**Hand-over after the customer visit: 96-well deep well plate, square wells, 2.0 mL**

A contract laboratory stores, mixes and spins liquid samples on robot lines. It wants a single-use plate with 96 square wells in 8 rows of 12, each with a working volume of 2.0 mL. It will take 500,000 a year.

**It must fit**
- Nests and carriers: footprint 127.76 x 85.48 mm, ±0.25 mm, corner radius 1.6 to 4.8 mm. Flange 2.41 ±0.38 mm high and at least 1.27 mm wide.
- Gripper: everything above the flange within 124.5 x 82.3 mm. It presses on the middle of the long sides with up to 25 N.
- Pipettes: 9 mm pitch, first well (A1) 14.38 mm from the left edge and 11.24 mm from the back, within 0.35 mm.
- At least 1 mm clear under the wells.
- Freezer racks: height up to 46 mm.

**Use**
- Tips stop 1 mm above a well's lowest point. No more than 10 µL may stay behind.
- Plates are closed with adhesive film, heat-sealed foil or cap mats. The mats' plugs reach 4 mm into the wells and must stay dry.
- Full plates are spun at 4,000 g, the rotor's top speed, on a flat carrier.
- Full plates under film or foil are frozen to -80 °C. Empty ones are autoclaved at 121 °C for 20 minutes. Plates are wiped with 70% ethanol or bleach.
- Plates under film are stacked and must not slide off one another.
- Staff must see and feel which way round a plate lies.
- Empty mass at most 120 g, so that a full plate stays within the rotor bucket's limit.

**Our side**
We are a clean-room plastics moulder. The tool room builds straight-pull tools only, with no steel blade thinner than 1 mm. Nobody is free to finish plates by hand after the press.

---

**What the spin does to a plate**

The 96 fills weigh 192 g. With an empty plate of 106 g, the full one weighs 298 g, or 2.92 N. At 4,000 g it presses on its carrier with 11.7 kN. This load settles most of the structure; the gripper's 25 N is small beside it.

Inside a well the liquid stands 34.3 mm deep. Its pressure at the floor is 1,000 x 9.81 x 4,000 x 0.0343 = 1.35 MPa.

**Main choices**

| Choice | Option | Worked at the brief's limits | Verdict |
|---|---|---|---|
| Well floor | Flat | About 56 µL lies below a tip 1 mm up | Loses |
| | Round, 3.7 mm radius | 10.6 µL | Just misses 10 µL |
| | 30° V with a 0.8 mm flat | 5.8 µL | Chosen |
| Carrying the wells | On their own tips | No 1 mm gap beneath | Loses |
| | Hung from a 1 mm deck alone | About 11 kN over 367 mm² = 30 MPa shear | Loses; polypropylene yields in shear near 17 MPa |
| | Deck and ribs to a skirt | About 10 MPa mean shear in the ribs | Chosen |
| Sealing face | Whole top in one plane | About 3,500 mm² to press | Loses |
| | Raised grid round the wells | 1,670 mm², so 2.1 times the pressure | Chosen |
| Height | 46 mm | About 11 g more (106 x 4.5 / 41.5) and longer core pins | Not needed |
| | 41.5 mm | Holds the fill and its headspace | Chosen |

**Getting 2.0 mL into a 9 mm cell**

An 8.2 mm square mouth leaves 0.8 mm of wall between wells. The wells taper by 0.5° a side, which frees the core pins and thickens the shared walls to about 1.4 mm near the floor, where the pressure is highest.

A depth of 39.4 mm gives 2.34 mL to the brim. The 2.0 mL fill then stands 5.1 mm down, which leaves about 1 mm between it and a 4 mm plug. Frozen water takes 9% more room, 2.18 mL, and still stays below a film.

The V runs out at 40° into the square shaft. The underside follows it, so the floor stays about 1.1 mm thick, with 0.9 mm at the tip. The cone's membrane stress is 1.35 x 3.6 / (1.08 x cos 60°) = 9 MPa.

An outer well wall has no neighbour pushing back. Taken as a strip 7.55 mm wide with fixed edges, it sees 1.35 x 7.55² / (2 x 1.3²) = 23 MPa at 1.3 mm thick. At 0.8 mm it would see 60 MPa, twice the yield of about 30 MPa. The border is therefore 1.3 mm.

**Taking 11.7 kN to the carrier**

The skirt is 1.5 mm thick on the long sides and 1.3 mm at the ends, and runs straight down to the base plane. Just above the flange, skirt and ribs offer about 610 mm², so the mean stress is 19 MPa. A 1.0 mm skirt would leave about 445 mm² and 26 MPa, with little left for bending.

Eleven ribs a side stand in line with the cross walls. They taper from 1.8 mm under the deck to 0.4 mm at a tip 0.6 mm above the base plane. Three ribs at each end taper to 0.8 mm and stand on the base plane. Together they have about 1,150 mm² in shear, so even the whole 11.7 kN gives a mean of 10 MPa; the middle side ribs carry a little more.

The side ribs also back the skirt every 9 mm against the gripper. A 25 N point load midway between two of them, on a 9 mm wide strip of skirt with fixed ends, gives 6 x (25 x 9 / 8) / (9 x 1.5²) = 8 MPa.

**Sealing and stacking on the same step**

The grid stands 0.9 mm above the deck, so a roller or hot platen meets it first. The same step locates the next plate, whose skirt stands on the deck round the grid.

The middle end ribs have toes 111 mm apart over a 109.8 mm grid. Their lower edges slope inward above the toes, so the play at the grid's top edge is about 0.3 mm a side. Crosswise the side ribs meet the grid after about 2.2 mm. The upper plate then still stands on both ends and one long side. Its cones clear the grid by 0.3 mm, enough for film or foil.

**Outline and orientation**

The skirt measures 123.8 x 81.6 mm at the deck and widens by 0.5° a side to 124.47 x 82.27 mm at the flange. The corner at H1 is cut at 45°, 6.5 mm along each side, down to a ledge 10.1 mm below the deck. It can be seen and felt.

**Material and moulding**

| Piece | Material | Process | What the process asks |
|---|---|---|---|
| Plate | PP medical, natural | Injection moulding | Straight pull, 0.5° draft, no undercuts, even walls; the solid flange, about 3 mm across with the skirt, is the main exception and cools last |

Polystyrene softens below 121 °C. Polycarbonate stands the heat, but the same 117 cm³ would weigh about 140 g. Polypropylene weighs 106 g, bears the autoclave unloaded and resists ethanol and bleach.

At an estimated cycle of up to 45 s, 500,000 plates take 6,250 hours, so one single-cavity tool is enough. It parts at the base plane:
- **Wells:** 96 polished, cooled pins form them from above.
- **Underside:** blades form the hollow. The slot between block and skirt is 2.4 mm wide at its narrowest along the sides, which keeps the steel well above 1 mm.
- **Gates:** four edge tabs on the flange's long sides, sheared at the press. This keeps scars off the grid, the wells and the base plane.
- **Ejection:** a stripper frame round the 96 pins pushes on the grid's border and the deck. A plate that pushed on the whole grid would have webs only 0.8 mm wide between the pins, under the tool room's 1 mm for blades. An estimated 6 kN on the border's 470 mm² alone would be 13 MPa; how much the deck takes off it, and whether the middle wells come off straight, are still to be tested. No lifting pins pass through the frame, as their holes would leave it under 1 mm of steel along the deck's long edges. The deck is therefore free of round marks.

**From press to bag**

There are no bought parts and nothing is assembled. The order is: mould, strip off the pins, shear the gates, cool flat, inspect for short fill and warp, leak-test, bag.

**Check against the brief**

| Target | Verdict |
|---|---|
| 96 wells of 2.0 mL, plugs dry | Met at rest: fill 5.1 mm below the brim, plugs reach 4 mm; not shown for mixing under a mat, whose highest fill is still to be worked out and tested |
| Footprint and corners | Met as drawn: 127.76 x 85.48 mm, R3.18; shrinkage and gate stubs to be measured against the ±0.25 mm |
| Flange | Met: 2.41 mm high; at least 1.58 mm wide, 1.28 mm of it flat |
| Within 124.5 x 82.3 mm above the flange | Met as drawn, by only 0.03 mm, which is less than mouldings vary; before release the skirt must be drawn smaller by their spread, still to be worked out, and mouldings to be measured |
| Well positions | Met as drawn: 14.38 and 11.24 mm, pitch 9 mm |
| 1 mm under the wells | Met at rest: 1.2 mm; the gap may close in a spin at 4,000 g |
| Height up to 46 mm | Met: 41.5 mm |
| Up to 10 µL left | Met by shape, 5.8 µL; wetting of the walls to be tested |
| Film, foil and mats | Flat land round every well; seal to be tested |
| 25 N grip | Met: about 8 MPa against a yield of about 30 MPa |
| 4,000 g, full | Missed: local yield expected at the ribs' lower ends; their thickness is still to be worked out, then tested |
| -80 °C, 121 °C, wiping | Material suits plates neither spun frozen nor stacked hot: it melts near 160 °C, but is brittle below about 0 °C, so frozen plates must not be knocked; warp and cold handling to be tested |
| Stacking | Met as drawn: captive, but loose crosswise; the close lengthwise fit over film to be tested |
| Orientation | Met: corner cut at H1 |
| Up to 120 g empty | Met: 106 g |

**Weak spots**

- At 4,000 g I expect local yield at the ribs' lower ends. The block's middle may sag through its 1.2 mm gap and land. The 2 mm flat tips can share the load but not take it all: 11,700 N over 302 mm² is 39 MPa. As drawn the plate is not rated for 4,000 g on a flat carrier, not even for a single use; a carrier that supports the wells relieves this. The laboratory's carrier is flat, so before release the ribs' lower ends must be thickened until they stay below yield, within the 14 g left under the mass limit. How thick they must be has still to be worked out, from how the load spreads over the ribs and how far the sagging block bends them. Until then the model keeps the thin ends.
- Plates must not be spun frozen or stacked hot.
- Under a mat with 4 mm plugs, a well that will be frozen takes 1.9 mL at most. A taller plate would cure this, at more mass.
- On a cap mat, a stacked plate stands on its tips and not on its skirt.
- There are no row or column letters.

design.py (build123d, millimetres) builds the pieces and their assembly, and ends with product, the parts list, where each made piece names the folder of its shop programs. Its other words: bodies: what moves as one, the first standing still; order: each copy with the way it comes from, and how far; yearly: how many are made in a year; spec: the ratings, loads, sizes and flows of such a product.

FILE: design.py
"""96-well deep well plate: square 2.0 mL wells with V bottoms, one polypropylene moulding."""
from math import atan, degrees, radians, tan

from build123d import *


HEIGHT = 41.5
DRAFT = 0.5
WALL = 1.0  # deck and ledge
SIDE_WALL, END_WALL = 1.5, 1.3  # the skirt, which runs straight down to the base plane and bears the load of a spin
EDGE_R = 0.3

# Base: ANSI/SLAS 1 footprint with the short flange of ANSI/SLAS 3 (SBS plate)
BASE_L, BASE_W, BASE_R = 127.76, 85.48, 3.18
FLANGE_H = 2.41

# Deck and skirt, with the orientation notch at H1; at the flange they stay within 124.5 x 82.3 (SBS plate)
DECK_L, DECK_W, DECK_R = 123.8, 81.6, 1.5
GRID_H = 0.9  # the sealing grid stands above the deck
HOLLOW_R = 0.5  # corners within the skirt
NOTCH, LEDGE_Z = 6.5, 30.5

# Wells: ANSI/SLAS 4 (wells 96); centred, so A1 is 14.38 from the left and 11.24 from the back.
# Each is 39.4 deep and holds 2.34 mL to the brim; 2.0 mL stands 5.1 below it.
COLUMNS, ROWS, PITCH = 12, 8, 9
MOUTH, MOUTH_R = 8.2, 0.5
BORDER, BLOCK_R = 1.3, 0.8  # outer wall of the well block
V_SLOPE, BLEND_SLOPE = 30, 40  # the V and the square-to-round transition above it, inside and outside
V_RIM_D, V_TIP_D = 7.2, 0.8  # round top and blunt tip of the V
CONE_RIM_D, CONE_TIP_D = 8, 2  # the same outside; the flat tips land on a carrier if the block sags
CONE_TIP_Z, FLOOR = 1.2, 0.9  # underside of the tips, and their thickness

# Ribs between block and skirt; their lower edges fall from the block's wall toward the skirt
RIB_ROOT, RIB_CROWN_Z = 1.8, 6.5
# One at every cross wall on the long sides, tapering to a fine square tip on the skirt
SIDE_TIP, SIDE_TIP_Z = 0.4, 0.6
# Three at each end, which stand on the base plane; the outer ones are arched
END_RIB_PITCH = 3 * PITCH
END_FOOT = 0.8  # their thickness at the base plane
ARCH_R, ARCH_TOE = 7, 59.5
# In a stack the skirt stands on the deck below, round its grid, and the middle end ribs set it lengthwise
STACK_L = 111  # between their toes (SBS plate)

WELLS_L = (COLUMNS - 1) * PITCH + MOUTH
WELLS_W = (ROWS - 1) * PITCH + MOUTH
DECK_Z = HEIGHT - GRID_H
CEILING_Z = DECK_Z - WALL


def rise(run, angle):
    return run * tan(radians(angle))


def drafted(outline, bottom, top, true_at, angle):
    """A prism that has the outline's size at the height true_at; a positive angle narrows it upward."""
    with BuildPart() as prism:
        with BuildSketch(Plane.XY.offset(bottom)):
            add(outline)
        extrude(amount=top - bottom)
        draft(prism.faces().group_by(Axis.Z)[1], Plane.XY.offset(true_at), angle)
    return prism.part


def rounded(length, width, radius):
    with BuildSketch() as outline:
        RectangleRounded(length, width, radius)
    return outline.sketch


def body(length, width, radius, bottom, inset=0):
    """The skirt's outside with its notch and ledge or, inset under deck and ledge, the hollow within it."""
    with BuildSketch() as notched:
        Rectangle(length, width)
        chamfer(notched.vertices().sort_by(Axis((0, 0, 0), (1, 1, 0)))[0], NOTCH - inset)
        fillet(notched.vertices(), radius)
    with BuildPart() as solid:
        add(drafted(rounded(length, width, radius), bottom, LEDGE_Z - inset, DECK_Z, DRAFT))
        add(drafted(notched.sketch, LEDGE_Z - inset, DECK_Z - inset, DECK_Z, DRAFT))
        fillet(solid.edges().group_by(Axis.Z)[-1], EDGE_R)
    return solid.part


def v_bottom(tip_z, tip_d, rim_d):
    """A round body as tall as the plate that ends below in a blunt V, and flares past the well's corners."""
    rim_r, rim_z = rim_d / 2, tip_z + rise((rim_d - tip_d) / 2, V_SLOPE)
    top_r = 0.85 * PITCH
    with BuildPart() as solid:
        with BuildSketch(Plane.XZ):
            Polygon((0, tip_z), (tip_d / 2, tip_z), (rim_r, rim_z), (top_r, rim_z + rise(top_r - rim_r, BLEND_SLOPE)),
                    (top_r, HEIGHT), (0, HEIGHT), align=None)
        revolve(axis=Axis.Z)
    return solid.part


def well():
    """The room inside one well: a drafted square shaft that blends into a round V."""
    with BuildSketch() as mouth:
        Rectangle(MOUTH, MOUTH)
    with BuildPart() as room:
        add(drafted(mouth.sketch, 0, HEIGHT, HEIGHT, -DRAFT))
        fillet(room.edges().group_by(Axis.Z)[1], MOUTH_R)
        add(v_bottom(CONE_TIP_Z + FLOOR, V_TIP_D, V_RIM_D), mode=Mode.INTERSECT)
    return room.part


def well_block():
    """The outside of the wells: one block with a cone under each well, and the raised sealing grid."""
    outline = rounded(WELLS_L + 2 * BORDER, WELLS_W + 2 * BORDER, BLOCK_R)
    cone = v_bottom(CONE_TIP_Z, CONE_TIP_D, CONE_RIM_D)
    with BuildPart() as block:
        with GridLocations(PITCH, PITCH, COLUMNS, ROWS):
            add(cone)
        add(drafted(outline, 0, DECK_Z, DECK_Z, -DRAFT), mode=Mode.INTERSECT)
        add(drafted(outline, DECK_Z, HEIGHT, DECK_Z, DRAFT))
    return block.part


def rib(start, end, toe, foot_w, foot_z=0, arched=False):
    """A tapered web along x, from within the block's wall to within the skirt; its foot begins at the toe."""
    crown, foot = (start, RIB_CROWN_Z), (toe, foot_z)
    taper = degrees(atan((RIB_ROOT - foot_w) / 2 / (CEILING_Z - foot_z)))
    with BuildSketch() as root:
        with Locations(((start + end) / 2, 0)):
            Rectangle(end - start, RIB_ROOT)
    with BuildPart() as web:
        add(drafted(root.sketch, foot_z, CEILING_Z, CEILING_Z, -taper))
        with BuildSketch(Plane.XZ):
            with BuildLine():
                if arched:
                    RadiusArc(crown, foot, ARCH_R)
                else:
                    Line(crown, foot)
                Polyline(foot, (start, foot_z), crown)
            make_face()
        extrude(amount=RIB_ROOT, both=True, mode=Mode.SUBTRACT)
    return web.part


def make_plate():
    skirt_inside = DECK_W / 2 - SIDE_WALL + rise(DECK_Z - SIDE_TIP_Z, DRAFT)
    side_rib = rib(WELLS_W / 2, DECK_W / 2 - EDGE_R, skirt_inside - SIDE_TIP, SIDE_TIP, SIDE_TIP_Z)
    end_rib = rib(WELLS_L / 2, DECK_L / 2 - EDGE_R, STACK_L / 2, END_FOOT)
    arched_rib = rib(WELLS_L / 2, DECK_L / 2 - EDGE_R, ARCH_TOE, END_FOOT, arched=True)
    block, room = well_block(), well()
    with BuildPart() as plate:
        # Flange, skirt and deck, hollow from below
        add(drafted(rounded(BASE_L, BASE_W, BASE_R), 0, FLANGE_H, 0, DRAFT))
        fillet(plate.edges().group_by(Axis.Z)[-1], EDGE_R)
        add(body(DECK_L, DECK_W, DECK_R, FLANGE_H))
        add(body(DECK_L - 2 * END_WALL, DECK_W - 2 * SIDE_WALL, HOLLOW_R, 0, inset=WALL), mode=Mode.SUBTRACT)

        # Ribs
        with GridLocations(PITCH, 0, COLUMNS - 1, 1), PolarLocations(0, 2, start_angle=90):
            add(side_rib)
        with PolarLocations(0, 2):
            add(end_rib)
        with GridLocations(0, 2 * END_RIB_PITCH, 1, 2), PolarLocations(0, 2):
            add(arched_rib)

        # Wells
        add(block)
        with GridLocations(PITCH, PITCH, COLUMNS, ROWS):
            add(room, mode=Mode.SUBTRACT)
    return plate.part


if __name__ == "__main__":
    assembly = Compound(children=[
        Location((0, 0, 0)) * make_plate(),  # Plate-1
    ])

GRAMS, WATER_GRAMS, RCF = 106, COLUMNS * ROWS * 2.0, 4000
EMPTY_N, FULL_N = (round(grams * 0.00981, 2) for grams in (GRAMS, GRAMS + WATER_GRAMS))  # weight
WELL_DEPTH = HEIGHT - CONE_TIP_Z - FLOOR
SIDE = [0, -DECK_W / 2, HEIGHT / 2]  # where fingers and gripper pads take the skirt
END = [-DECK_L / 2, END_RIB_PITCH / 2, HEIGHT / 2]
WELL_A1 = [-(COLUMNS - 1) * PITCH / 2, (ROWS - 1) * PITCH / 2, HEIGHT]
GRID_TOP = [0, 0, HEIGHT]


def act(name, mate, grip, hold, at, by, curve, source="usual values"):
    """One routine act between the plate and a mate from outside; the curve is mm against N."""
    return {"act": name, "mate": mate, "grip": grip, "hold": hold, "at": at,
            "from": curve[0][0], "to": curve[-1][0], "by": [by], "curve": curve, "source": source}


product = {
    "name": "96-well deep well plate, square wells, 2.0 mL",
    "yearly": 500000,
    # Natural, unpigmented polypropylene: milky, neither clear nor opaque
    "pieces": {"Plate": {"folder": "plate", "material": "PP medical", "finish": "#ece8e0 translucent plastic"}},
    "bodies": {"plate": ["Plate-1"]},
    "order": [{"put": ["Plate-1"]}],
    "spec": {
        "size": [BASE_L, BASE_W, HEIGHT],
        "mates": [["Plate-1", "SBS plate"], ["Plate-1", "wells 96"]],
        "wetted": ["Plate-1"],
        "meets": ["water", "ethanol", "bleach", "autoclave"],
        "range_c": [-80, 121],  # the ends only unloaded: it is neither spun frozen nor stacked hot
        # The speed asked for, missed as drawn: full on a flat carrier, 11.7 kN is a mean 19 MPa in skirt and ribs,
        # but the ribs' lower ends are expected to yield, and the cones' tips can only share the load
        "rcf": RCF,
        "grams": GRAMS,
        "loads": [
            {"on": "Plate-1", "newtons": 300, "way": [0, 0, -1], "at": GRID_TOP},  # heat sealer
            {"on": "Plate-1", "newtons": 25, "way": [0, 1, 0], "at": SIDE},  # gripper jaw
            {"on": "Plate-1", "newtons": 50, "way": [1, 0, 0], "at": END},  # firm pinch between two end ribs
            {"on": "Plate-1", "newtons": round(RCF * FULL_N), "way": [0, 0, -1]},  # spun full on a flat carrier
            {"in": "Plate-1", "bar": 13},  # no vessel pressure: 2.0 mL of water on a floor at 4,000 x g
        ],
        "acts": [
            act("lift", "bench", "Plate-1", "bench", SIDE, "weight", [[0, 0], [0.5, EMPTY_N], [50, EMPTY_N]], "worked"),
            act("plate in nest", "SBS nest", "Plate-1", "SBS nest", SIDE, "the nest's spring on the flange",
                [[0, -EMPTY_N], [2, -EMPTY_N], [3, 6], [4.8, 3], [5, 10]]),
            act("lower tips to fill or empty", "tip 1000", "pipette", "Plate-1", WELL_A1, "nothing: the tips run clear",
                [[0, 0], [WELL_DEPTH - 1, 0]], "worked"),
            # The roller is pressed down on the film, then drawn along the grid against a tenth of that force
            act("press roller on film", "sealing film", "roller", "Plate-1", GRID_TOP, "the roller's rubber",
                [[0, 0], [0.5, 10], [1, 30]], "estimated"),
            act("roll on film", "sealing film", "roller", "Plate-1", GRID_TOP, "rolling drag",
                [[0, 0], [2, 3], [WELLS_L, 3]], "estimated"),
            # One press of the thumb seats four plugs; it is repeated from one end of the mat to the other
            act("press four mat plugs in", "cap mat", "cap mat", "Plate-1", GRID_TOP, "the mat's plugs in the mouths",
                [[0, 0], [1, 30], [3.5, 20], [4, 45]], "estimated"),
            act("plate grip", "robot gripper", "Plate-1", "SBS nest", SIDE, "the gripper's pads on the ribbed skirt",
                [[0, 0], [2, 0], [2.5, 18]]),
            act("stack", "SBS plate", "Plate-1", "SBS plate", SIDE, "weight",
                [[0, -FULL_N], [GRID_H - 0.1, -FULL_N], [GRID_H, 0]], "worked"),
            act("load centrifuge carrier", "plate carrier", "Plate-1", "rotor", SIDE, "weight",
                [[0, -FULL_N], [44.5, -FULL_N], [45, 0]], "worked"),
            act("seal peel", "sealing film", "sealing film", "Plate-1", WELL_A1, "adhesive",
                [[0, 0], [5, 15], [15, 10], [120, 10], [130, 0]]),
        ],
    },
}
